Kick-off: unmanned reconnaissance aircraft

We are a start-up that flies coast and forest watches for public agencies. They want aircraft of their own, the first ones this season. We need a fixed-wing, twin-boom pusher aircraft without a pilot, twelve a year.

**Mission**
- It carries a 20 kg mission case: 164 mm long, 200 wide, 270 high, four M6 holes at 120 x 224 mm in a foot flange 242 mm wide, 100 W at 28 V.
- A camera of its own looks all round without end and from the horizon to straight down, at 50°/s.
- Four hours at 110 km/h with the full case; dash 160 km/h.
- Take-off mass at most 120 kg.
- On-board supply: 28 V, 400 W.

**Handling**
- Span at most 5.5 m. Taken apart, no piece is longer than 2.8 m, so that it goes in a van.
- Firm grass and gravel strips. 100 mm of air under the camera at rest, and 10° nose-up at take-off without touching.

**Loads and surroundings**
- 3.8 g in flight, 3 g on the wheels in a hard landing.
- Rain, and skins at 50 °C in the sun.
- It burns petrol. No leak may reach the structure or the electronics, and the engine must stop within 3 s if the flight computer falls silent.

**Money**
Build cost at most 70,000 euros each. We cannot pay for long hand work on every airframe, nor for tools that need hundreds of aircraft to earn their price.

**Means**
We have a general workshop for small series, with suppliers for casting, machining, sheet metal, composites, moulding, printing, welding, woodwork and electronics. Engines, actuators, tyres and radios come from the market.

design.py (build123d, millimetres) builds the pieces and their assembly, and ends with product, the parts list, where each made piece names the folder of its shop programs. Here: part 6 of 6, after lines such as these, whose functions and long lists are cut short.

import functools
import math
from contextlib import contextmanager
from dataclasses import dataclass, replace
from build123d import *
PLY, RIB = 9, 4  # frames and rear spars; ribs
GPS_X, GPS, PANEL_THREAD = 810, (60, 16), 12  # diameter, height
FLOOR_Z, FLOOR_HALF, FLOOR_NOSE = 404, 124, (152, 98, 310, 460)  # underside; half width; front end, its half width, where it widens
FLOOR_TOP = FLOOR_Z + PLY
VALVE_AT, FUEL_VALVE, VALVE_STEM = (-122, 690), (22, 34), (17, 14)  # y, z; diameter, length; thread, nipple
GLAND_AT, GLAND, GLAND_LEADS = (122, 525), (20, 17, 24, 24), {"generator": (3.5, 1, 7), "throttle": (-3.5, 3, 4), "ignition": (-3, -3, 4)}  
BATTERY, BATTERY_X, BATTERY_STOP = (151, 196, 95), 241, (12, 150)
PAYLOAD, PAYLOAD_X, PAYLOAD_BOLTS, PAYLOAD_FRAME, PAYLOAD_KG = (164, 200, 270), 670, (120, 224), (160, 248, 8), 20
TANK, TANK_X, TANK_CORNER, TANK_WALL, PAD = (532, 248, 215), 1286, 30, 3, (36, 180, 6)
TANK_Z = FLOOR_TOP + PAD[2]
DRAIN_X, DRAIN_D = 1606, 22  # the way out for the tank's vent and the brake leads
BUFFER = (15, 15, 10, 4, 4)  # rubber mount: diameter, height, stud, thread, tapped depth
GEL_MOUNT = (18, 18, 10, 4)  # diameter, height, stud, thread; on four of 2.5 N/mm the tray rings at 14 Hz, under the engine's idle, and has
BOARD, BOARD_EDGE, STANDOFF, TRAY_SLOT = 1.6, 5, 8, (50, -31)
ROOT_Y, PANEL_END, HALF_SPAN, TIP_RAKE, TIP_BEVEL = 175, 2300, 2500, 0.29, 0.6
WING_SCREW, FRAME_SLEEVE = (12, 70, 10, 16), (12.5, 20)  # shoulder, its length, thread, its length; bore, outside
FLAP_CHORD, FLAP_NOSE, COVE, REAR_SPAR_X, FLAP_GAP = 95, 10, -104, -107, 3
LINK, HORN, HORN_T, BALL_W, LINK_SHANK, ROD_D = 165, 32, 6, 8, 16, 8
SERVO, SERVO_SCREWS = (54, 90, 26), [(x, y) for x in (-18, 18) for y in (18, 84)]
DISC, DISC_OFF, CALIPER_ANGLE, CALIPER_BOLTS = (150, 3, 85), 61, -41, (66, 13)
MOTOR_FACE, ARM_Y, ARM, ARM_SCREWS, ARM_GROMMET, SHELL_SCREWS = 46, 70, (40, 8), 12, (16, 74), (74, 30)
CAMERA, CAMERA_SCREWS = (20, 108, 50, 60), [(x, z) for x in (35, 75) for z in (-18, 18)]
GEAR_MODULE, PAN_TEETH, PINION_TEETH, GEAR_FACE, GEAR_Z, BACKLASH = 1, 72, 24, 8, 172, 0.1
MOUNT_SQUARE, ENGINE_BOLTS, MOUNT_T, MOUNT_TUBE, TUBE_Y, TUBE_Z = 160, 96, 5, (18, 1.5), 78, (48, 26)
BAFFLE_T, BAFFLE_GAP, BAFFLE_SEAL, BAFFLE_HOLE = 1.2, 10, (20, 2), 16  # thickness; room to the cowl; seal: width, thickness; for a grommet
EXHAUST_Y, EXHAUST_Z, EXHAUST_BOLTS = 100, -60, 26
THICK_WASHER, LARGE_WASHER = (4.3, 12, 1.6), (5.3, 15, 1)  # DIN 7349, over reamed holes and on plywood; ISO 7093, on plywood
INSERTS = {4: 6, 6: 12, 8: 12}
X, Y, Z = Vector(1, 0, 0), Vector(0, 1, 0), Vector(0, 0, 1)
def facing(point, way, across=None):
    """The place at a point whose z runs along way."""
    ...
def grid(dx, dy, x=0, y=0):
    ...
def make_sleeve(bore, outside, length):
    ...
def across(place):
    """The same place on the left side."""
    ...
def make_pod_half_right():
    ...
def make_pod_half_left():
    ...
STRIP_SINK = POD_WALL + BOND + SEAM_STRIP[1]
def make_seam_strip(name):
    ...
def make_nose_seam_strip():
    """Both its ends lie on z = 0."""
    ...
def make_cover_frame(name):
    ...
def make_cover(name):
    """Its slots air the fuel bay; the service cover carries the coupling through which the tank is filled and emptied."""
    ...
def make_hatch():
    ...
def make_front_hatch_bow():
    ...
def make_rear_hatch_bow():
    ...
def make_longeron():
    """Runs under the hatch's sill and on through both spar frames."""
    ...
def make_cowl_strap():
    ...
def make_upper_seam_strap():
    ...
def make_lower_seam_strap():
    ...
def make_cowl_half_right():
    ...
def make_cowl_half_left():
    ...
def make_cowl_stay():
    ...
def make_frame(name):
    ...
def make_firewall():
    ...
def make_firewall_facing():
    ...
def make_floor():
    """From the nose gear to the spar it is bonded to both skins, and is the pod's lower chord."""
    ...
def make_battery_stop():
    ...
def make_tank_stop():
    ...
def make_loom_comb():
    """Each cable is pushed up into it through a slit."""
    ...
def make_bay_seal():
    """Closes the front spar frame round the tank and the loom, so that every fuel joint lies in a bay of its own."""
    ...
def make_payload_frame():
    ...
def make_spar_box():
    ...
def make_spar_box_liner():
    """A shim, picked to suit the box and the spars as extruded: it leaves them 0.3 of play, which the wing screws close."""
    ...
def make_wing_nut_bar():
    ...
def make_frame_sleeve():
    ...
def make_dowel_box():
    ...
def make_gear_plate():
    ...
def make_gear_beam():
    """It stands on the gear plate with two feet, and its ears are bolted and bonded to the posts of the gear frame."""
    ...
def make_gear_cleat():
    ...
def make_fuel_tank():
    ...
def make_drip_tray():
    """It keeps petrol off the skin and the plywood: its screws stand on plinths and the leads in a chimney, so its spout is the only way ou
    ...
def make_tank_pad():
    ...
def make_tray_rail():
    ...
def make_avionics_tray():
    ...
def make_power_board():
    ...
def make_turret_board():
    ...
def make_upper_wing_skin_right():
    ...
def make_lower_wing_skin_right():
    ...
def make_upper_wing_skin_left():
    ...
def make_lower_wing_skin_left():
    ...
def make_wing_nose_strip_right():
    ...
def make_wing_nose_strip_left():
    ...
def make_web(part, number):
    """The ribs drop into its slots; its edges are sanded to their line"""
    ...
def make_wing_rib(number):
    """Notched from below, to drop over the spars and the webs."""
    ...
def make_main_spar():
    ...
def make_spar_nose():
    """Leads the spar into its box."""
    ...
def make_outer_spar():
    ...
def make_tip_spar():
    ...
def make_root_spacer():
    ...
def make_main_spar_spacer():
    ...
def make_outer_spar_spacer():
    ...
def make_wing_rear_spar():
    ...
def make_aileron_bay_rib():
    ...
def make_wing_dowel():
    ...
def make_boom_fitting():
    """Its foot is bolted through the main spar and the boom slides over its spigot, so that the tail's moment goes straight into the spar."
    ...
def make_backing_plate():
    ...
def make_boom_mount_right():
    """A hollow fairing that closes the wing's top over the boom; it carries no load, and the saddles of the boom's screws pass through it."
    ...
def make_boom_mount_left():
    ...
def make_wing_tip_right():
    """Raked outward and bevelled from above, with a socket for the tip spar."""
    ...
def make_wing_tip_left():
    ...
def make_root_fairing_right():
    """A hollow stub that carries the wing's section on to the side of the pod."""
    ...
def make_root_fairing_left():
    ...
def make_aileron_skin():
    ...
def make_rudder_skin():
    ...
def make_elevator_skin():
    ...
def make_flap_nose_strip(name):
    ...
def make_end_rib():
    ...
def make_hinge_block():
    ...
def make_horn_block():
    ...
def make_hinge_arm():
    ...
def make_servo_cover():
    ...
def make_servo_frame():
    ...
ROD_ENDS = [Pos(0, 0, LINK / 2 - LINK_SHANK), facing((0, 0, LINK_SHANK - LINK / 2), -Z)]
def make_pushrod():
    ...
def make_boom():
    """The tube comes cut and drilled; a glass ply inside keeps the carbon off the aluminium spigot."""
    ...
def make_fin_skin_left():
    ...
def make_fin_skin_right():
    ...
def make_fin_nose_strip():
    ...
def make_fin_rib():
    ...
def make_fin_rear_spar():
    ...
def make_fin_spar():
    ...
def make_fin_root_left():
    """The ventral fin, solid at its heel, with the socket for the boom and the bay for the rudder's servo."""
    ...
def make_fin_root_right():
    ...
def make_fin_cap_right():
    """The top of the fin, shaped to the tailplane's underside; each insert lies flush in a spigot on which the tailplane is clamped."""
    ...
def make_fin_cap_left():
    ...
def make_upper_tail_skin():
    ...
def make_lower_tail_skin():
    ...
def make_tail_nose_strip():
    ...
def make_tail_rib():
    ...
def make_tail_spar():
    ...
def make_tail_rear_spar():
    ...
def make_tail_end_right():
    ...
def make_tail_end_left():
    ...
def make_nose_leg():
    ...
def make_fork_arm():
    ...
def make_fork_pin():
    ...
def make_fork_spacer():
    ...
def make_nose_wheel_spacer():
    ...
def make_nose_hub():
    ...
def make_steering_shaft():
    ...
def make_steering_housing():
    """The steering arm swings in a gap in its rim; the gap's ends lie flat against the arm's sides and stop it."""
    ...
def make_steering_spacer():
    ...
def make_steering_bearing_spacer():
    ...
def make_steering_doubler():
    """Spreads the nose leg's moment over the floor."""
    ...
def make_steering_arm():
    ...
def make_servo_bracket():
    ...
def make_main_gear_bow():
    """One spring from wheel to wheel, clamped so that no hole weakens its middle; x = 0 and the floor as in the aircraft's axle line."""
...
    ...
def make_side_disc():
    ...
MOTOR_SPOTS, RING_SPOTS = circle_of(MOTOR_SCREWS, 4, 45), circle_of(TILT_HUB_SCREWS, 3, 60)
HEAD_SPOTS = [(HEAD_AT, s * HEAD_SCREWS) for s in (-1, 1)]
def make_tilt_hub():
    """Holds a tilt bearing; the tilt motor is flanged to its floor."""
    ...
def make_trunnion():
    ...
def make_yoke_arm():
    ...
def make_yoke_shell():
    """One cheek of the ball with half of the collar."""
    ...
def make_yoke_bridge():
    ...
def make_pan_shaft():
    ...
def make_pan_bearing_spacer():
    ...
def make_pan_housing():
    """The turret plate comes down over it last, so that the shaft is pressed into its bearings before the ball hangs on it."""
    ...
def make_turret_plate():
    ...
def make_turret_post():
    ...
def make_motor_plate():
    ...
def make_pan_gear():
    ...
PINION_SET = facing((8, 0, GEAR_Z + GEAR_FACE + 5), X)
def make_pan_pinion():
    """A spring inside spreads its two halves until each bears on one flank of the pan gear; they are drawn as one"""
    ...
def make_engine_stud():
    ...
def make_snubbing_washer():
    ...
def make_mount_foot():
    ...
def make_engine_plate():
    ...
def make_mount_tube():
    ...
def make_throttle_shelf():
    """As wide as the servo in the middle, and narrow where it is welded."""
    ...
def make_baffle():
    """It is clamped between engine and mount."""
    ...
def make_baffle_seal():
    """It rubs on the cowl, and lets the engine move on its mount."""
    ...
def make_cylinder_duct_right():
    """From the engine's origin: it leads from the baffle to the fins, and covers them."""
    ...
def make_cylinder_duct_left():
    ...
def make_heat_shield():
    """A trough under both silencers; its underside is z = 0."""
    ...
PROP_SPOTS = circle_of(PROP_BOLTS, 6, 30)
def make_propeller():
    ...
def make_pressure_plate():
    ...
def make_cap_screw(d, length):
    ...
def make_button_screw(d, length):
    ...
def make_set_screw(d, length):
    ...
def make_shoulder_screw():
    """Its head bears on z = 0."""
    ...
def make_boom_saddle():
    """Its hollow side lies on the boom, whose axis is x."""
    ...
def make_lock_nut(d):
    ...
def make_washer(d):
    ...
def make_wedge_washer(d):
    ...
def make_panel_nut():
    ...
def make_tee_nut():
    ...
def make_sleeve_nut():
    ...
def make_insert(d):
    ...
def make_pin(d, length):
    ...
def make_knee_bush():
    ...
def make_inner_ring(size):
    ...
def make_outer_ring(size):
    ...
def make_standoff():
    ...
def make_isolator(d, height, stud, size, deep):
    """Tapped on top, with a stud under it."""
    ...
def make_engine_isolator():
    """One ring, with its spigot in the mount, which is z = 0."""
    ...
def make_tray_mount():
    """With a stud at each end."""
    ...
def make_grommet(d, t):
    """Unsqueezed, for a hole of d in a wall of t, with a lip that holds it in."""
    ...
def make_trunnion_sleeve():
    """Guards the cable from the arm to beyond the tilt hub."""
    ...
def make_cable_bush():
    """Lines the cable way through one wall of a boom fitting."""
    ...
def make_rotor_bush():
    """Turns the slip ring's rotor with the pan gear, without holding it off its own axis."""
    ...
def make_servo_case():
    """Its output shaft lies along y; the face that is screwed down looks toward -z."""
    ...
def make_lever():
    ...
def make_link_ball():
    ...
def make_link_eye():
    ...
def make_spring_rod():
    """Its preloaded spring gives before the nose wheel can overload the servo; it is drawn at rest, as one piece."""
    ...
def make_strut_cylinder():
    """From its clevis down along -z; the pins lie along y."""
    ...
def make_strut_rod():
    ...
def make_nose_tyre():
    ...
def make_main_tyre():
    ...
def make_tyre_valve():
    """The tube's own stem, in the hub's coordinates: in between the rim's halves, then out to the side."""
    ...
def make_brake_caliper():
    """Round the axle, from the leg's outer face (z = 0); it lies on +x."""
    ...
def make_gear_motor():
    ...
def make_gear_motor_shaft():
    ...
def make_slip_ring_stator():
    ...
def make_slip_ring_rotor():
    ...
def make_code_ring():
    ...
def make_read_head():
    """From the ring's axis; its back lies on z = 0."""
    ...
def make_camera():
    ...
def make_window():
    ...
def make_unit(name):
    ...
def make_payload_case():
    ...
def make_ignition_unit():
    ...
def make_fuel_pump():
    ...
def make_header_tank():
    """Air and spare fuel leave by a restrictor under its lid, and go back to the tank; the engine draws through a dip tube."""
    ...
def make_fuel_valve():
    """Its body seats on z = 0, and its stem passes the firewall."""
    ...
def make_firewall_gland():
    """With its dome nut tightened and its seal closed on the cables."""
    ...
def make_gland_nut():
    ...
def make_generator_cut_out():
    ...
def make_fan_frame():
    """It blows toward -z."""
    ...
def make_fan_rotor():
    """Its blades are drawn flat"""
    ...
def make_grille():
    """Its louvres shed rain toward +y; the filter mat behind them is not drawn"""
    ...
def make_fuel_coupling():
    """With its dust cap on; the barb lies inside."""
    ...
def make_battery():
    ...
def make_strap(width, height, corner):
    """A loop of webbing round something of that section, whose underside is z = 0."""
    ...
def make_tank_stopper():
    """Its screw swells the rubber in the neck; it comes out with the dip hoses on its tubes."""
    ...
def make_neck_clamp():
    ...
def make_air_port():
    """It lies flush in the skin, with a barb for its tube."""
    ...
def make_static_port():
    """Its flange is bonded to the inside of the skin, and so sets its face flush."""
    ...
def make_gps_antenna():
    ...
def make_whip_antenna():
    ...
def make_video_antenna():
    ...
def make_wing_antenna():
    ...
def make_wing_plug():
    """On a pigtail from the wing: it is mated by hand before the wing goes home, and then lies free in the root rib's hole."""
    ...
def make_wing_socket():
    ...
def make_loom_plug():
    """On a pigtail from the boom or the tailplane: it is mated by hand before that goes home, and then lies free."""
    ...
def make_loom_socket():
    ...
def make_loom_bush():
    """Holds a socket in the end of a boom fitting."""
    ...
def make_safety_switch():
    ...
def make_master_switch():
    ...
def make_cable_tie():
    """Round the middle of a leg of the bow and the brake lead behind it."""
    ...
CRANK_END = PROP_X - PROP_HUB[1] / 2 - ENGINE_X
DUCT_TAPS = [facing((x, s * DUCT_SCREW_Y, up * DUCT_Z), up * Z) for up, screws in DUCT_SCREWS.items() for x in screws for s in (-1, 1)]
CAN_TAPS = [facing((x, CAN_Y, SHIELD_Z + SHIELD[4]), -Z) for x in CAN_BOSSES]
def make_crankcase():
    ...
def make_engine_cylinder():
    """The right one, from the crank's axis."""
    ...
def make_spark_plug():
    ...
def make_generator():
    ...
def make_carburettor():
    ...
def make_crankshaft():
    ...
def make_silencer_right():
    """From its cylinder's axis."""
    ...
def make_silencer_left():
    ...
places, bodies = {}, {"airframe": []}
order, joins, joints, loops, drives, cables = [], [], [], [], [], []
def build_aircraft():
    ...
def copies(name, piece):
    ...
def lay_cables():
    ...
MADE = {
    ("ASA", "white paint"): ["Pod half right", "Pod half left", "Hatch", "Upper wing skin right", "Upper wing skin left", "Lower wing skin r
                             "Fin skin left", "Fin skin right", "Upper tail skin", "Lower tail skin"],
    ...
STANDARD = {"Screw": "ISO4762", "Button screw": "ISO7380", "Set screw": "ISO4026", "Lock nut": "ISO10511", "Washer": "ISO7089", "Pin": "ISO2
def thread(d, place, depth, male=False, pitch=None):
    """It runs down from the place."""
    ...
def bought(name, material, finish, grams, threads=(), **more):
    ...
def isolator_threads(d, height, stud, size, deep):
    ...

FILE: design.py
def bought_parts():
    engine = "petrol motor, two-stroke opposed twin 275 cc, 18 kW, 7500 rpm, with carburettor and generator 28 V 400 W"
    servo = "UAV servo 26 mm, 28 V, 250:1, 6 N m, with position sensor"
    motor, fan = "strain wave gear motor 28 mm, without backlash, 24 V, 100:1, 60 rpm, 0.6 N m, with encoder", "axial fan 60 x 60 x 25, 24 V, 38 m3/h"
    ball_link, strut, slip_ring = "rod end M4 with ball", "gas spring strut 28 x 117, oil-damped, with bump stop, stroke 19, 900 N rising to 3600 N", "capsule slip ring 22 mm, 18 ways, 2 A"
    tyre = "pneumatic tyre 4.10/3.50-4 with inner tube and its bent stem, 265 x 88, 135 kg"
    metal, steel = "aluminium 6061-T6", "stainless steel 304"
    parts = {
        "Crankcase": bought(engine, metal, "aluminium", 5400, [*(thread(8, facing((0, y, z), -X), 15) for y, z in grid(ENGINE_BOLTS, ENGINE_BOLTS)),
                                                               *(thread(5, place, 12) for place in DUCT_TAPS)]),
        "Crankshaft": bought(engine, "alloy steel 42CrMo4", "steel", 1100, [thread(8, facing((CRANK_END, y, z), X), 14) for y, z in PROP_SPOTS]),
        "Cylinder": bought(engine, metal, "dark grey paint", 1400, [thread(6, facing((s * EXHAUST_BOLTS, EXHAUST_Y, EXHAUST_Z), -Z), 13) for s in (-1, 1)]),
        "Spark plug": bought(engine, steel, "black plastic", 70),
        "Generator": bought(engine, metal, "black paint", 1400),
        "Carburettor": bought(engine, metal, "aluminium", 450),
        "Throttle lever": bought(engine, steel, "steel", 25, [thread(4, facing((0, -HORN_T / 2, -HORN), -Y), HORN_T)]),
        **{f"Silencer {side}": bought(f"engine silencer 66 x 160 with bosses for a heat shield, {side} hand", steel, "dark grey paint", 730, [thread(5, hand(place), 8) for place in CAN_TAPS])
           for side, hand in (("right", Location), ("left", across))},
        "Ignition unit": bought("capacitor ignition unit, twin, 28 V 20 W", metal, "black paint", 320),
        "Fuel pump": bought("fuel pump with filter, 28 V 15 W", metal, "black paint", 330),
        "Header tank": bought("header tank 0.5 l with low-fuel sensor and bleed restrictor 0.5 mm", "HDPE", "white plastic", 160),
        "Fuel valve": bought("bulkhead fuel shut-off solenoid valve, steel stem, shut without current, 28 V 3 W", steel, "black paint", 85, [thread(PANEL_THREAD, Location(), VALVE_STEM[0], True, 1)]),
        "Fuel coupling": bought("dry-break fuel coupling with dust cap and earthing socket, for hose 5 mm", metal, "aluminium", 30, [thread(PANEL_THREAD, Location(), 10, True, 1)]),
        "Tank stopper": bought("expanding fuel tank stopper 50 mm, FKM between aluminium caps, with four barbed tubes for hose 5 mm", "rubber FKM", "black rubber", 105),
        "Neck clamp": bought("worm-drive hose clamp 40 to 60 x 9, DIN 3017", steel, "stainless steel", 22),
        "Generator cut-out": bought("solid-state power controller, 28 V, trips at 15 A, open without its enable", metal, "black paint", 55),
        "Fan": bought(fan, "PBT-GF30", "black plastic", 38),
        "Fan rotor": bought(fan, "PBT-GF30", "dark grey plastic", 26),
        "Grille": bought("louvred grille with filter mat for a 60 mm fan", "ASA", "white plastic", 9),
        "Boom": bought("carbon tube 42 x 36, high modulus, 180 GPa along it, cut and drilled", "carbon fibre", "white paint", 1160),
        "Boom saddle": bought("saddle washer M6 for tube 42", metal, "aluminium", 3.3),
        "Wing screw": bought("shoulder screw 12 x 70, M10, ISO 7379, 12.9", "alloy steel 42CrMo4", "zinc steel", 84, [thread(WING_SCREW[2], Pos(0, 0, -WING_SCREW[1] - 3), WING_SCREW[3] - 3, True)]),
        "Pan pinion": bought("anti-backlash spur gear, module 1, 24 teeth, bore 6, two halves sprung to 0.6 N m", steel, "steel", 38, [thread(4, PINION_SET, 5)]),
        "Air port": bought("flush air data port 8 mm, for tube 2.5 mm", metal, "aluminium", 0.6),
        "Static port": bought("flush static port 8 mm with bonding flange, for tube 2.5 mm", metal, "aluminium", 2),
        "Cable tie": bought("cable tie 3.6 x 200, nylon, 180 N", "PA66", "white plastic", 1, flexible=True),
        "Tank strap": bought("webbing strap 25 mm", "fabric", "black fabric", 45, flexible=True),
        "Battery strap": bought("webbing strap 25 mm, short", "fabric", "black fabric", 30, flexible=True),
        "Engine isolator": bought("rubber ring 36 x 19 with spigot, half of a through-bolted engine mount, 55 Shore A", "rubber NBR", "black rubber", 18),
        "Turret mount": bought("rubber buffer mount 15 x 15 M4, stud 10 mm and tapped hole", "rubber", "black rubber", 8, isolator_threads(*BUFFER)),
        "Tray mount": bought("silicone gel vibration mount 18 x 18 M4, two studs 10 mm, 2.5 N/mm", "silicone", "grey rubber", 9, [thread(4, Pos(0, 0, z), GEL_MOUNT[2], True) for z in (0, GEL_MOUNT[1] + GEL_MOUNT[2])]),
        "Firewall gland": bought("brass cable gland M20 x 1.5, long thread, silicone insert with holes 7, 4 and 4", "brass C360", "chrome", 55, [thread(GLAND[0], Location(), GLAND[1], True, 1.5)]),
        "Gland nut": bought("gland locknut M20 x 1.5", "brass C360", "chrome", 4, [thread(GLAND[0], Pos(0, 0, 3), 3, pitch=1.5)]),
        "Drain grommet": bought("grommet for a 22 mm hole, 4.5 mm panel", "rubber NBR", "black rubber", 3),
        "Baffle grommet": bought("FKM grommet for a 16 mm hole, 1.2 mm panel", "rubber FKM", "black rubber", 1),
        "Yoke grommet": bought("bulkhead grommet for a 16 mm hole", "rubber", "black rubber", 2),
        "Trunnion sleeve": bought("sleeve grommet for a 6 mm hole", "rubber", "black rubber", 1),
        "Cable bush": bought("sleeve grommet for a 14 mm hole", "rubber", "black rubber", 1),
        "Rotor bush": bought("flanged rubber bush 8 x 12 x 8", "rubber", "black rubber", 1),
        "Tee nut": bought("tee nut M4 x 8, four prongs, steel", "mild steel", "zinc steel", 2, [thread(4, Pos(0, 0, 1.1), 8)]),
        "Sleeve nut": bought("hexagon sleeve nut M4 x 7", steel, "steel", 2, [thread(4, Pos(0, 0, 3), 10)]),
        "Panel nut": bought("panel nut M12 x 1", "brass C360", "chrome", 2, [thread(PANEL_THREAD, Pos(0, 0, 2.5), 2.5, pitch=1)]),
        "Propeller": bought("pusher propeller 34.5 x 22, two blades, laminated beech", "beech", "white paint", 650),
        "Servo": bought(servo, metal, "black paint", 260, [thread(4, facing((x, y, -FLAP_NOSE), -Z), 9) for x, y in SERVO_SCREWS]),
        "Servo arm": bought(servo, metal, "aluminium", 10, [thread(4, facing((0, -HORN_T / 2, -HORN), -Y), HORN_T)]),
        "Ball link": bought(ball_link, steel, "steel", 7, [thread(4, facing((LINK_SHANK, 0, 0), -X), 10, True)]),
        "Link ball": bought(ball_link, steel, "steel", 2),
        "Spring rod": bought("double-acting spring rod 20 x 133, tapped M4 at both ends, rigid to 160 N, then gives 17 mm either way, 260 N at the end", metal, "aluminium", 80, [thread(4, end, 12) for end in ROD_ENDS]),
        "Strut": bought(strut, steel, "black paint", 200),
        "Strut rod": bought(strut, steel, "chrome", 100),
        "Knee bush": bought("plain bush 12 x 14 x 28", "sintered bronze", "bronze", 8),
        "Nose tyre": bought("solid tyre 160 x 48", "rubber", "black rubber", 480),
        "Main tyre": bought(tyre, "rubber", "black rubber", 1040),
        "Tyre valve": bought(tyre, "brass C360", "brass", 12),
        "Brake caliper": bought("electric brake caliper for disc 150 x 3, 28 V 12 W", metal, "dark grey paint", 160, [thread(6, facing((CALIPER_BOLTS[0], s * CALIPER_BOLTS[1], 0), -Z), 11.5) for s in (-1, 1)]),
        "Gear motor": bought(motor, steel, "steel", 168, [thread(3, Pos(x, y, 0), 6) for x, y in MOTOR_SPOTS]),
        "Gear motor shaft": bought(motor, steel, "steel", 8),
        "Slip ring": bought(slip_ring, "ABS", "black plastic", 26),
        "Slip ring rotor": bought(slip_ring, "ABS", "black plastic", 4),
        "Code ring": bought("magnetic code ring 40 x 68 x 2, absolute", steel, "black paint", 34),
        "Read head": bought("absolute encoder read head, 14 bits, pulse-width output, 5 V 0.1 W", metal, "black paint", 8, [thread(3, Pos(*spot), 6) for spot in HEAD_SPOTS]),
        "Standoff": bought("hexagon standoff M3 x 8, male and female", "brass C360", "brass", 2, [thread(3, Pos(0, 0, STANDOFF), STANDOFF - 2), thread(3, Location(), 6, True)]),
        "Camera": bought("zoom block camera with rate gyros, 12 V 5 W", metal, "black paint", 330, [thread(3, facing((x, CAMERA[2] / 2, z), Y), 6) for x, z in CAMERA_SCREWS]),
        "Window": bought("optical window 66 x 3", "glass", "clear", 26),
        "Battery": bought("sealed lead battery 24 V 12 Ah", "lead", "black plastic", 7500),
        "Flight computer": bought("flight computer with inertial unit, magnetometer, satellite receiver and air data, 28 V 8 W", metal, "black paint", 320),
        "Command radio": bought("command radio modem, two aerials, with an output for the engine stop, 28 V 10 W", metal, "aluminium", 220),
        "Video transmitter": bought("video transmitter, two inputs, 28 V 25 W", metal, "aluminium", 200),
        "Payload": bought("mission payload case, 28 V 100 W", metal, "grey paint", 1000 * PAYLOAD_KG, prop=True),
        "GPS antenna": bought("satellite navigation antenna 60 mm", "ABS", "white plastic", 70, [thread(PANEL_THREAD, Location(), 10, True, 1)]),
        "Whip antenna": bought("whip antenna 500 mm, M8 base", steel, "black paint", 120, [thread(8, Location(), 11, True)]),
        "Video antenna": bought("stub antenna 2.3 GHz, 45 mm", "ABS", "white plastic", 25, [thread(PANEL_THREAD, Location(), 10, True, 1)]),
        "Wing antenna": bought("stub antenna for the command radio, 70 mm", "ABS", "black plastic", 14, [thread(PANEL_THREAD, Location(), 7, True, 1)]),
        **{name: bought("keyed push-pull connector pair, 8 ways and coaxial contact, 28 V 8 A", metal, "black paint", grams) for name, grams in (("Wing plug", 14), ("Wing socket", 22))},
        **{name: bought("keyed push-pull connector pair 14 mm, 5 ways and coaxial contact, 28 V 5 A", metal, "black paint", 7) for name in ("Loom plug", "Loom socket")},
        "Loom bush": bought("flanged rubber bush 14 x 30 x 12", "rubber", "black rubber", 10),
        "Thick washer M4": bought("heavy washer M4, DIN 7349", "mild steel S235", "zinc steel", 1.2),
        "Large washer M5": bought("large or penny washer ISO7093 M5, 15 x 1, zinc steel", "mild steel S235", "zinc steel", 1.2),
        "Safety switch": bought("ignition safety switch with key, 28 V 5 A", "ABS", "white plastic", 12, [thread(PANEL_THREAD, Location(), 10, True, 1)]),
        "Master switch": bought("push-pull circuit breaker switch with a second pole, 28 V 30 A", "ABS", "black plastic", 35, [thread(PANEL_THREAD, Pos(0, 0, 7), 7, True, 1)]),
    }
    for name in places:
        kind, _, size = name.rpartition(" ")
        if kind in STANDARD:
            parts[name] = {"bought": f"{STANDARD[kind]} {size}"}
        elif kind == "Wedge washer":
            parts[name] = bought(f"wedge lock washer pair {size}, DIN 25201", "alloy steel 42CrMo4", "zinc steel", {"M5": 0.5, "M6": 0.8, "M8": 1.5}[size])
        elif kind == "Insert":
            parts[name] = {"bought": f"INSERT {size}x{INSERTS[int(size[1:])]}"}
        elif name.startswith("Bearing 6808"):
            parts[name] = bought("thin section bearing 40 x 52 x 7, radial, 3.4 kN", "bearing steel 100Cr6", "steel", 16)
        elif name.startswith("Bearing"):
            parts[name] = {"bought": f"BEARING {name.split()[1]}"}
    return parts


if __name__ == "__main__":
    build_aircraft()
    lay_cables()
    assembly = Compound(children=[
        *copies("Floor", make_floor()),  # Floor
        *copies("Nose frame", make_frame("Nose frame")),  # Nose frame
        *copies("Steering frame", make_frame("Steering frame")),  # Steering frame
        *copies("Turret frame", make_frame("Turret frame")),  # Turret frame
        *copies("Tank frame", make_frame("Tank frame")),  # Tank frame
        *copies("Front spar frame", make_frame("Front spar frame")),  # Front spar frame
        *copies("Spar box", make_spar_box()),  # Spar box
        *copies("Spar box liner", make_spar_box_liner()),  # Spar box liner
        *copies("Rear spar frame", make_frame("Rear spar frame")),  # Rear spar frame
        *copies("Gear frame", make_frame("Gear frame")),  # Gear frame
        *copies("Wing nut bar", make_wing_nut_bar()),  # Wing nut bar
        *copies("Frame sleeve", make_frame_sleeve()),  # Frame sleeve
        *copies("Dowel box", make_dowel_box()),  # Dowel box
        *copies("Gear plate", make_gear_plate()),  # Gear plate
        *copies("Gear cleat", make_gear_cleat()),  # Gear cleat
        *copies("Gear beam", make_gear_beam()),  # Gear beam
        *copies("Front keel strip", make_seam_strip("Front keel strip")),  # Front keel strip
        *copies("Rear keel strip", make_seam_strip("Rear keel strip")),  # Rear keel strip
        *copies("Deck strip", make_seam_strip("Deck strip")),  # Deck strip
        *copies("Nose seam strip", make_nose_seam_strip()),  # Nose seam strip
        *copies("Steering housing", make_steering_housing()),  # Steering housing
        *copies("Steering bearing spacer", make_steering_bearing_spacer()),  # Steering bearing spacer
        *copies("Steering doubler", make_steering_doubler()),  # Steering doubler
        *copies("Steering shaft", make_steering_shaft()),  # Steering shaft
        *copies("Steering spacer", make_steering_spacer()),  # Steering spacer
        *copies("Steering arm", make_steering_arm()),  # Steering arm
        *copies("Servo bracket", make_servo_bracket()),  # Servo bracket
        *copies("Servo", make_servo_case()),  # Servo
        *copies("Servo arm", make_lever()),  # Servo arm
        *copies("Pushrod", make_pushrod()),  # Pushrod
        *copies("Spring rod", make_spring_rod()),  # Spring rod
        *copies("Ball link", make_link_eye()),  # Ball link
        *copies("Link ball", make_link_ball()),  # Link ball
        *copies("Payload frame", make_payload_frame()),  # Payload frame
        *copies("Tray rail", make_tray_rail()),  # Tray rail
        *copies("Battery stop", make_battery_stop()),  # Battery stop
        *copies("Tank stop", make_tank_stop()),  # Tank stop
        *copies("Tank pad", make_tank_pad()),  # Tank pad
        *copies("Fuel tank", make_fuel_tank()),  # Fuel tank
        *copies("Tank stopper", make_tank_stopper()),  # Tank stopper
        *copies("Neck clamp", make_neck_clamp()),  # Neck clamp
        *copies("Drip tray", make_drip_tray()),  # Drip tray
        *copies("Tank strap", make_strap(2 * FLOOR_HALF, TANK_Z + TANK[2] - FLOOR_Z, TANK_CORNER)),  # Tank strap
        *copies("Loom comb", make_loom_comb()),  # Loom comb
        *copies("Bay seal", make_bay_seal()),  # Bay seal
        *copies("Tee nut", make_tee_nut()),  # Tee nut
        *copies("Fuel pump", make_fuel_pump()),  # Fuel pump
        *copies("Header tank", make_header_tank()),  # Header tank
        *copies("Fuel valve", make_fuel_valve()),  # Fuel valve
        *copies("Firewall", make_firewall()),  # Firewall
        *copies("Firewall facing", make_firewall_facing()),  # Firewall facing
        *copies("Engine isolator", make_engine_isolator()),  # Engine isolator
        *copies("Engine stud", make_engine_stud()),  # Engine stud
        *copies("Snubbing washer", make_snubbing_washer()),  # Snubbing washer
        *copies("Firewall gland", make_firewall_gland()),  # Firewall gland
        *copies("Gland nut", make_gland_nut()),  # Gland nut
        *copies("Generator cut-out", make_generator_cut_out()),  # Generator cut-out
        *copies("Ignition unit", make_ignition_unit()),  # Ignition unit
        *copies("Cowl stay", make_cowl_stay()),  # Cowl stay
        *copies("Pod half right", make_pod_half_right()),  # Pod half right
        *copies("Longeron", make_longeron()),  # Longeron
        *copies("Cowl strap", make_cowl_strap()),  # Cowl strap
        *copies("Wing socket", make_wing_socket()),  # Wing socket
        *copies("Root fairing right", make_root_fairing_right()),  # Root fairing right
        *copies("Service frame", make_cover_frame("Service")),  # Service frame
        *copies("Inspection frame", make_cover_frame("Inspection")),  # Inspection frame
        *copies("Grille", make_grille()),  # Grille
        *copies("Fan", make_fan_frame()),  # Fan
        *copies("Fan rotor", make_fan_rotor()),  # Fan rotor
        *copies("Air port", make_air_port()),  # Air port
        *copies("Static port", make_static_port()),  # Static port
        *copies("Master switch", make_master_switch()),  # Master switch
        *copies("Video antenna", make_video_antenna()),  # Video antenna
        *copies("Panel nut", make_panel_nut()),  # Panel nut
        *copies("Front hatch bow", make_front_hatch_bow()),  # Front hatch bow
        *copies("Rear hatch bow", make_rear_hatch_bow()),  # Rear hatch bow
        *copies("Pod half left", make_pod_half_left()),  # Pod half left
        *copies("Root fairing left", make_root_fairing_left()),  # Root fairing left
        *copies("Drain grommet", make_grommet(DRAIN_D, STRIP_SINK + 0.6)),  # Drain grommet
        *copies("Main gear bow", make_main_gear_bow()),  # Main gear bow
        *copies("Main axle", make_main_axle()),  # Main axle
        *copies("Hub half", make_hub_half()),  # Hub half
        *copies("Hub ring", make_hub_ring()),  # Hub ring
        *copies("Disc carrier", make_disc_carrier()),  # Disc carrier
        *copies("Main tyre", make_main_tyre()),  # Main tyre
        *copies("Main wheel spacer", make_main_wheel_spacer()),  # Main wheel spacer
        *copies("Tyre valve", make_tyre_valve()),  # Tyre valve
        *copies("Brake disc", make_brake_disc()),  # Brake disc
        *copies("Brake caliper", make_brake_caliper()),  # Brake caliper
        *copies("Cable tie", make_cable_tie()),  # Cable tie
        *copies("Bow spacer", make_bow_spacer()),  # Bow spacer
        *copies("Bow saddle", make_bow_saddle()),  # Bow saddle
        *copies("Bow clamp", make_bow_clamp()),  # Bow clamp
        *copies("Fork arm", make_fork_arm()),  # Fork arm
        *copies("Fork pin", make_fork_pin()),  # Fork pin
        *copies("Fork spacer", make_fork_spacer()),  # Fork spacer
        *copies("Nose leg", make_nose_leg()),  # Nose leg
        *copies("Knee bush", make_knee_bush()),  # Knee bush
        *copies("Strut", make_strut_cylinder()),  # Strut
        *copies("Strut rod", make_strut_rod()),  # Strut rod
        *copies("Nose hub", make_nose_hub()),  # Nose hub
        *copies("Nose tyre", make_nose_tyre()),  # Nose tyre
        *copies("Nose wheel spacer", make_nose_wheel_spacer()),  # Nose wheel spacer
        *copies("Turret drum", make_turret_drum()),  # Turret drum
        *copies("Window", make_window()),  # Window
        *copies("Camera", make_camera()),  # Camera
        *copies("Counterweight", make_counterweight()),  # Counterweight
        *copies("Tilt hub", make_tilt_hub()),  # Tilt hub
        *copies("Gear motor", make_gear_motor()),  # Gear motor
        *copies("Gear motor shaft", make_gear_motor_shaft()),  # Gear motor shaft
        *copies("Side disc", make_side_disc()),  # Side disc
        *copies("Trunnion", make_trunnion()),  # Trunnion
        *copies("Yoke arm", make_yoke_arm()),  # Yoke arm
        *copies("Yoke grommet", make_grommet(ARM_GROMMET[0], ARM[1])),  # Yoke grommet
        *copies("Trunnion sleeve", make_trunnion_sleeve()),  # Trunnion sleeve
        *copies("Yoke bridge", make_yoke_bridge()),  # Yoke bridge
        *copies("Pan shaft", make_pan_shaft()),  # Pan shaft
        *copies("Yoke shell", make_yoke_shell()),  # Yoke shell
        *copies("Turret plate", make_turret_plate()),  # Turret plate
        *copies("Pan housing", make_pan_housing()),  # Pan housing
        *copies("Pan bearing spacer", make_pan_bearing_spacer()),  # Pan bearing spacer
        *copies("Turret mount", make_isolator(*BUFFER)),  # Turret mount
        *copies("Turret post", make_turret_post()),  # Turret post
        *copies("Pan gear", make_pan_gear()),  # Pan gear
        *copies("Rotor bush", make_rotor_bush()),  # Rotor bush
        *copies("Motor plate", make_motor_plate()),  # Motor plate
        *copies("Pan pinion", make_pan_pinion()),  # Pan pinion
        *copies("Slip ring", make_slip_ring_stator()),  # Slip ring
        *copies("Slip ring rotor", make_slip_ring_rotor()),  # Slip ring rotor
        *copies("Code ring", make_code_ring()),  # Code ring
        *copies("Read head", make_read_head()),  # Read head
        *copies("Sleeve nut", make_sleeve_nut()),  # Sleeve nut
        *copies("Mount foot", make_mount_foot()),  # Mount foot
        *copies("Mount tube", make_mount_tube()),  # Mount tube
        *copies("Throttle shelf", make_throttle_shelf()),  # Throttle shelf
        *copies("Engine plate", make_engine_plate()),  # Engine plate
        *copies("Crankcase", make_crankcase()),  # Crankcase
        *copies("Crankshaft", make_crankshaft()),  # Crankshaft
        *copies("Generator", make_generator()),  # Generator
        *copies("Carburettor", make_carburettor()),  # Carburettor
        *copies("Throttle lever", make_lever()),  # Throttle lever
        *copies("Cylinder", make_engine_cylinder()),  # Cylinder
        *copies("Spark plug", make_spark_plug()),  # Spark plug
        *copies("Silencer right", make_silencer_right()),  # Silencer right
        *copies("Baffle", make_baffle()),  # Baffle
        *copies("Baffle seal", make_baffle_seal()),  # Baffle seal
        *copies("Baffle grommet", make_grommet(BAFFLE_HOLE, BAFFLE_T)),  # Baffle grommet
        *copies("Cylinder duct right", make_cylinder_duct_right()),  # Cylinder duct right
        *copies("Cylinder duct left", make_cylinder_duct_left()),  # Cylinder duct left
        *copies("Heat shield", make_heat_shield()),  # Heat shield
        *copies("Silencer left", make_silencer_left()),  # Silencer left
        *copies("Lower wing skin right", make_lower_wing_skin_right()),  # Lower wing skin right
        *copies("Wing nose strip right", make_wing_nose_strip_right()),  # Wing nose strip right
        *copies("Main spar", make_main_spar()),  # Main spar
        *copies("Spar nose", make_spar_nose()),  # Spar nose
        *copies("Boom fitting", make_boom_fitting()),  # Boom fitting
        *copies("Backing plate", make_backing_plate()),  # Backing plate
        *copies("Loom bush", make_loom_bush()),  # Loom bush
        *copies("Cable bush", make_cable_bush()),  # Cable bush
        *copies("Outer spar", make_outer_spar()),  # Outer spar
        *copies("Root spacer", make_root_spacer()),  # Root spacer
        *copies("Main spar spacer", make_main_spar_spacer()),  # Main spar spacer
        *copies("Outer spar spacer", make_outer_spar_spacer()),  # Outer spar spacer
        *copies("Wing tip right", make_wing_tip_right()),  # Wing tip right
        *copies("Tip spar", make_tip_spar()),  # Tip spar
        *copies("Wing rear spar", make_wing_rear_spar()),  # Wing rear spar
        *copies("Wing web 1", make_web("Wing", 1)),  # Wing web 1
        *copies("Wing web 2", make_web("Wing", 2)),  # Wing web 2
        *copies("Wing web 3", make_web("Wing", 3)),  # Wing web 3
        *copies("Wing web 4", make_web("Wing", 4)),  # Wing web 4
        *copies("Wing web 5", make_web("Wing", 5)),  # Wing web 5
        *copies("Wing web 6", make_web("Wing", 6)),  # Wing web 6
        *copies("Wing web 7", make_web("Wing", 7)),  # Wing web 7
        *copies("Wing web 8", make_web("Wing", 8)),  # Wing web 8
        *copies("Wing web 9", make_web("Wing", 9)),  # Wing web 9
        *copies("Wing web 10", make_web("Wing", 10)),  # Wing web 10
        *copies("Wing web 11", make_web("Wing", 11)),  # Wing web 11
        *copies("Wing web 12", make_web("Wing", 12)),  # Wing web 12
        *copies("Wing web 13", make_web("Wing", 13)),  # Wing web 13
        *copies("Wing web 14", make_web("Wing", 14)),  # Wing web 14
        *copies("Wing web 15", make_web("Wing", 15)),  # Wing web 15
        *copies("Wing web 16", make_web("Wing", 16)),  # Wing web 16
        *copies("Wing rib 1", make_wing_rib(1)),  # Wing rib 1
        *copies("Wing rib 2", make_wing_rib(2)),  # Wing rib 2
        *copies("Wing rib 3", make_wing_rib(3)),  # Wing rib 3
        *copies("Wing rib 4", make_wing_rib(4)),  # Wing rib 4
        *copies("Wing rib 5", make_wing_rib(5)),  # Wing rib 5
        *copies("Wing rib 6", make_wing_rib(6)),  # Wing rib 6
        *copies("Wing rib 7", make_wing_rib(7)),  # Wing rib 7
        *copies("Wing rib 8", make_wing_rib(8)),  # Wing rib 8
        *copies("Wing rib 9", make_wing_rib(9)),  # Wing rib 9
        *copies("Aileron bay rib", make_aileron_bay_rib()),  # Aileron bay rib
        *copies("Wing plug", make_wing_plug()),  # Wing plug
        *copies("Wing dowel", make_wing_dowel()),  # Wing dowel
        *copies("Boom mount right", make_boom_mount_right()),  # Boom mount right
        *copies("Loom plug", make_loom_plug()),  # Loom plug
        *copies("Servo frame", make_servo_frame()),  # Servo frame
        *copies("Upper wing skin right", make_upper_wing_skin_right()),  # Upper wing skin right
        *copies("Aileron skin", make_aileron_skin()),  # Aileron skin
        *copies("Horn block", make_horn_block()),  # Horn block
        *copies("Hinge arm", make_hinge_arm()),  # Hinge arm
        *copies("Hinge block", make_hinge_block()),  # Hinge block
        *copies("End rib", make_end_rib()),  # End rib
        *copies("Short nose strip", make_flap_nose_strip("Short nose strip")),  # Short nose strip
        *copies("Aileron nose strip", make_flap_nose_strip("Aileron nose strip")),  # Aileron nose strip
        *copies("Rudder nose strip", make_flap_nose_strip("Rudder nose strip")),  # Rudder nose strip
        *copies("Elevator nose strip", make_flap_nose_strip("Elevator nose strip")),  # Elevator nose strip
        *copies("Servo cover", make_servo_cover()),  # Servo cover
        *copies("Lower wing skin left", make_lower_wing_skin_left()),  # Lower wing skin left
        *copies("Wing nose strip left", make_wing_nose_strip_left()),  # Wing nose strip left
        *copies("Wing antenna", make_wing_antenna()),  # Wing antenna
        *copies("Wing tip left", make_wing_tip_left()),  # Wing tip left
        *copies("Boom mount left", make_boom_mount_left()),  # Boom mount left
        *copies("Upper wing skin left", make_upper_wing_skin_left()),  # Upper wing skin left
        *copies("Battery", make_battery()),  # Battery
        *copies("Battery strap", make_strap(BATTERY[1], PLY + BATTERY[2], 0)),  # Battery strap
        *copies("Payload", make_payload_case()),  # Payload
        *copies("Tray mount", make_tray_mount()),  # Tray mount
        *copies("Avionics tray", make_avionics_tray()),  # Avionics tray
        *copies("Flight computer", make_unit("Flight computer")),  # Flight computer
        *copies("Command radio", make_unit("Command radio")),  # Command radio
        *copies("Video transmitter", make_unit("Video transmitter")),  # Video transmitter
        *copies("Standoff", make_standoff()),  # Standoff
        *copies("Power board", make_power_board()),  # Power board
        *copies("Turret board", make_turret_board()),  # Turret board
        *copies("Boom", make_boom()),  # Boom
        *copies("Boom saddle", make_boom_saddle()),  # Boom saddle
        *copies("Loom socket", make_loom_socket()),  # Loom socket
        *copies("Fin root right", make_fin_root_right()),  # Fin root right
        *copies("Fin spar", make_fin_spar()),  # Fin spar
        *copies("Fin rib", make_fin_rib()),  # Fin rib
        *copies("Fin rear spar", make_fin_rear_spar()),  # Fin rear spar
        *copies("Fin web 1", make_web("Fin", 1)),  # Fin web 1
        *copies("Fin web 2", make_web("Fin", 2)),  # Fin web 2
        *copies("Fin web 3", make_web("Fin", 3)),  # Fin web 3
        *copies("Fin web 4", make_web("Fin", 4)),  # Fin web 4
        *copies("Fin web 5", make_web("Fin", 5)),  # Fin web 5
        *copies("Fin web 6", make_web("Fin", 6)),  # Fin web 6
        *copies("Fin nose strip", make_fin_nose_strip()),  # Fin nose strip
        *copies("Fin cap right", make_fin_cap_right()),  # Fin cap right
        *copies("Fin skin right", make_fin_skin_right()),  # Fin skin right
        *copies("Fin skin left", make_fin_skin_left()),  # Fin skin left
        *copies("Rudder skin", make_rudder_skin()),  # Rudder skin
        *copies("Fin root left", make_fin_root_left()),  # Fin root left
        *copies("Fin cap left", make_fin_cap_left()),  # Fin cap left
        *copies("Lower tail skin", make_lower_tail_skin()),  # Lower tail skin
        *copies("Tail nose strip", make_tail_nose_strip()),  # Tail nose strip
        *copies("Tail web 1", make_web("Tail", 1)),  # Tail web 1
        *copies("Tail web 2", make_web("Tail", 2)),  # Tail web 2
        *copies("Tail web 3", make_web("Tail", 3)),  # Tail web 3
        *copies("Tail web 4", make_web("Tail", 4)),  # Tail web 4
        *copies("Tail web 5", make_web("Tail", 5)),  # Tail web 5
        *copies("Tail web 6", make_web("Tail", 6)),  # Tail web 6
        *copies("Tail spar", make_tail_spar()),  # Tail spar
        *copies("Tail rib", make_tail_rib()),  # Tail rib
        *copies("Tail rear spar", make_tail_rear_spar()),  # Tail rear spar
        *copies("Tail end right", make_tail_end_right()),  # Tail end right
        *copies("Tail end left", make_tail_end_left()),  # Tail end left
        *copies("Upper tail skin", make_upper_tail_skin()),  # Upper tail skin
        *copies("Elevator skin", make_elevator_skin()),  # Elevator skin
        *copies("Whip antenna", make_whip_antenna()),  # Whip antenna
        *copies("Cowl half right", make_cowl_half_right()),  # Cowl half right
        *copies("Upper seam strap", make_upper_seam_strap()),  # Upper seam strap
        *copies("Lower seam strap", make_lower_seam_strap()),  # Lower seam strap
        *copies("Cowl half left", make_cowl_half_left()),  # Cowl half left
        *copies("Service cover", make_cover("Service")),  # Service cover
        *copies("Inspection cover", make_cover("Inspection")),  # Inspection cover
        *copies("Safety switch", make_safety_switch()),  # Safety switch
        *copies("Fuel coupling", make_fuel_coupling()),  # Fuel coupling
        *copies("Propeller", make_propeller()),  # Propeller
        *copies("Pressure plate", make_pressure_plate()),  # Pressure plate
        *copies("Hatch", make_hatch()),  # Hatch
        *copies("GPS antenna", make_gps_antenna()),  # GPS antenna
        *copies("Bearing 6001 inner ring", make_inner_ring("6001")),  # Bearing 6001 inner ring
        *copies("Bearing 6001 outer ring", make_outer_ring("6001")),  # Bearing 6001 outer ring
        *copies("Bearing 6003 inner ring", make_inner_ring("6003")),  # Bearing 6003 inner ring
        *copies("Bearing 6003 outer ring", make_outer_ring("6003")),  # Bearing 6003 outer ring
        *copies("Bearing 6005 inner ring", make_inner_ring("6005")),  # Bearing 6005 inner ring
        *copies("Bearing 6005 outer ring", make_outer_ring("6005")),  # Bearing 6005 outer ring
        *copies("Bearing 6804 inner ring", make_inner_ring("6804")),  # Bearing 6804 inner ring
        *copies("Bearing 6804 outer ring", make_outer_ring("6804")),  # Bearing 6804 outer ring
        *copies("Bearing 6808 inner ring", make_inner_ring("6808")),  # Bearing 6808 inner ring
        *copies("Bearing 6808 outer ring", make_outer_ring("6808")),  # Bearing 6808 outer ring
        *copies("Button screw M4x8", make_button_screw(4, 8)),  # Button screw M4x8
        *copies("Button screw M4x10", make_button_screw(4, 10)),  # Button screw M4x10
        *copies("Button screw M4x16", make_button_screw(4, 16)),  # Button screw M4x16
        *copies("Button screw M6x16", make_button_screw(6, 16)),  # Button screw M6x16

        *copies("Insert M4", make_insert(4)),  # Insert M4
        *copies("Insert M6", make_insert(6)),  # Insert M6
        *copies("Insert M8", make_insert(8)),  # Insert M8
        *copies("Lock nut M4", make_lock_nut(4)),  # Lock nut M4
        *copies("Lock nut M5", make_lock_nut(5)),  # Lock nut M5
        *copies("Lock nut M6", make_lock_nut(6)),  # Lock nut M6
        *copies("Lock nut M8", make_lock_nut(8)),  # Lock nut M8
        *copies("Lock nut M12", make_lock_nut(12)),  # Lock nut M12
        *copies("Pin 4x36", make_pin(4, 36)),  # Pin 4x36
        *copies("Pin 4x50", make_pin(4, 50)),  # Pin 4x50
        *copies("Pin 6x18", make_pin(6, 18)),  # Pin 6x18
        *copies("Screw M3x6", make_cap_screw(3, 6)),  # Screw M3x6
        *copies("Screw M3x8", make_cap_screw(3, 8)),  # Screw M3x8
        *copies("Screw M3x10", make_cap_screw(3, 10)),  # Screw M3x10
        *copies("Screw M3x12", make_cap_screw(3, 12)),  # Screw M3x12
        *copies("Screw M3x16", make_cap_screw(3, 16)),  # Screw M3x16
        *copies("Screw M3x25", make_cap_screw(3, 25)),  # Screw M3x25
        *copies("Screw M4x10", make_cap_screw(4, 10)),  # Screw M4x10
        *copies("Screw M4x12", make_cap_screw(4, 12)),  # Screw M4x12
        *copies("Screw M4x16", make_cap_screw(4, 16)),  # Screw M4x16
        *copies("Screw M4x20", make_cap_screw(4, 20)),  # Screw M4x20
        *copies("Screw M4x25", make_cap_screw(4, 25)),  # Screw M4x25
        *copies("Screw M5x8", make_cap_screw(5, 8)),  # Screw M5x8
        *copies("Screw M5x12", make_cap_screw(5, 12)),  # Screw M5x12
        *copies("Screw M5x16", make_cap_screw(5, 16)),  # Screw M5x16
        *copies("Screw M5x20", make_cap_screw(5, 20)),  # Screw M5x20
        *copies("Screw M5x25", make_cap_screw(5, 25)),  # Screw M5x25
        *copies("Screw M5x30", make_cap_screw(5, 30)),  # Screw M5x30
        *copies("Screw M6x10", make_cap_screw(6, 10)),  # Screw M6x10
        *copies("Screw M6x12", make_cap_screw(6, 12)),  # Screw M6x12
        *copies("Screw M6x16", make_cap_screw(6, 16)),  # Screw M6x16
        *copies("Screw M6x20", make_cap_screw(6, 20)),  # Screw M6x20
        *copies("Screw M6x25", make_cap_screw(6, 25)),  # Screw M6x25
        *copies("Screw M6x40", make_cap_screw(6, 40)),  # Screw M6x40
        *copies("Screw M6x60", make_cap_screw(6, 60)),  # Screw M6x60
        *copies("Screw M6x75", make_cap_screw(6, 75)),  # Screw M6x75
        *copies("Screw M6x80", make_cap_screw(6, 80)),  # Screw M6x80
        *copies("Screw M8x20", make_cap_screw(8, 20)),  # Screw M8x20
        *copies("Screw M8x70", make_cap_screw(8, 70)),  # Screw M8x70
        *copies("Screw M8x80", make_cap_screw(8, 80)),  # Screw M8x80
        *copies("Wing screw", make_shoulder_screw()),  # Wing screw
        *copies("Set screw M4x6", make_set_screw(4, 6)),  # Set screw M4x6
        *copies("Set screw M4x12", make_set_screw(4, 12)),  # Set screw M4x12
        *copies("Washer M4", make_washer(4)),  # Washer M4
        *copies("Washer M5", make_washer(5)),  # Washer M5
        *copies("Washer M6", make_washer(6)),  # Washer M6
        *copies("Washer M8", make_washer(8)),  # Washer M8
        *copies("Washer M12", make_washer(12)),  # Washer M12
        *copies("Thick washer M4", make_sleeve(*THICK_WASHER)),  # Thick washer M4
        *copies("Large washer M5", make_sleeve(*LARGE_WASHER)),  # Large washer M5
        *copies("Wedge washer M5", make_wedge_washer(5)),  # Wedge washer M5
        *copies("Wedge washer M6", make_wedge_washer(6)),  # Wedge washer M6
        *copies("Wedge washer M8", make_wedge_washer(8)),  # Wedge washer M8
    ])

    product = {
        "name": "Tian Sun II reconnaissance aircraft",
        "yearly": 12,
        "pieces": {**{name: {"folder": name.lower().replace(" ", "_"), "material": material, "finish": finish} for (material, finish), names in MADE.items() for name in names}, **bought_parts()},
        "bodies": bodies,
        # Inserts are melted in, not pressed; straps close with a buckle and ties with a ratchet, not a knot; the nose tyre and the stems of the inner tubes are vulcanised on and the GPS antenna bedded in sealant
        # A screw that has neither lock nut nor wedge washer has a locking patch, which is not drawn
        "joins": joins,
        "joints": joints,
        "loops": loops,
        "couples": [{"follows": "pan pinion", "drive": "pan", "ratio": -PAN_TEETH / PINION_TEETH, "between": ["Pan pinion-1", "Pan gear-1"]}],
        # The propeller's rating is the engine's limit: this propeller turns 4500 rpm at rest (350 N) and 5700 at 185 km/h
        "drives": drives,
        "rolls": {"along": [-1, 0, 0], "wheels": [["nose wheel", "Nose tyre-1"], ["right wheel", "Main tyre-1"], ["left wheel", "Main tyre-2"]]},
        # It flies, always with its payload, which puts 16 kg on the nose wheel. Like other pushers it is set on a tail stand before payload or battery is lifted out: dry and empty, the nose wheel bears under a kilogram
        "balances": True,
        "tools": [{"on": "Payload frame-1", "at": [PAYLOAD_X, 0, FLOOR_TOP + PAYLOAD_FRAME[2]], "payload_kg": PAYLOAD_KG}],
        # The 28 V bus has two sources. The generator, 14 A, feeds it through its cut-out behind the firewall, a fuse of 15 A and two Schottky diodes, so that a fault in its lead draws nothing from the battery;
        # the battery, 24 V 12 Ah, through the master breaker beside it and a fuse, both 30 A. On the power board each load has a fuse of its own; all at their peak take 19 A:
        #   seven servos, 1.5 A at stall, 2 A each: ailerons, rudders and elevator by the right and left wing looms, steering and throttle by their leads; brakes, 1 A by a transistor, 2 A
        #   flight computer, 3 A (it gives the servos' and brakes' signals and the heartbeat, and takes GPS, pitot, static, speed and low fuel); command radio, 2 A; video transmitter, 2 A; payload case, 7.5 A
        #   turret board, 2 A: its bridges drive the pan motor and, through the slip ring, the tilt motor; it reads their encoders and both read heads, and feeds the camera; two fans, 0.16 A through a resistor, 2 A
        #   engine, 3 A: through the master's second pole, which also enables the generator's cut-out, then the safety switch beside it and the run relay, to ignition unit, fuel pump and fuel valve
        # The run relay is open at rest and held by the computer's heartbeat: the engine stops by the master, the key, the radio's own stop line, or 2.2 s after the computer falls silent. It is started from outside
        # A lead of several cores is drawn as one cable, without its plug
        "cables": cables,
        "order": order,
        "show": [
            {"move": {"right aileron": 20, "left aileron": 20, "elevator": -20, "right rudder": 25, "left rudder": 25, "steering": 30, "throttle": -37.5}, "seconds": 1},
            {"move": {"right aileron": -20, "left aileron": -20, "elevator": 20, "right rudder": -25, "left rudder": -25, "steering": -30, "propeller": 360}, "seconds": 1},
            {"move": {"right aileron": 0, "left aileron": 0, "elevator": 0, "right rudder": 0, "left rudder": 0, "steering": 0, "propeller": 1080, "pan": 120, "tilt": 45}, "seconds": 1.2},
            {"move": {"throttle": 37.5, "propeller": 3960, "roll": 900, "elevator": -12, "pan": -60, "tilt": 10, "fan 1": 3600, "fan 2": 3600}, "seconds": 3, "steady": True},
        ],
        # 120 kg at take-off, less 20 of fuel and 20 of payload
        "spec": {"grams": 80000, "size": [None, 2 * HALF_SPAN, None], "volts": 28, "watts": 400},
    }
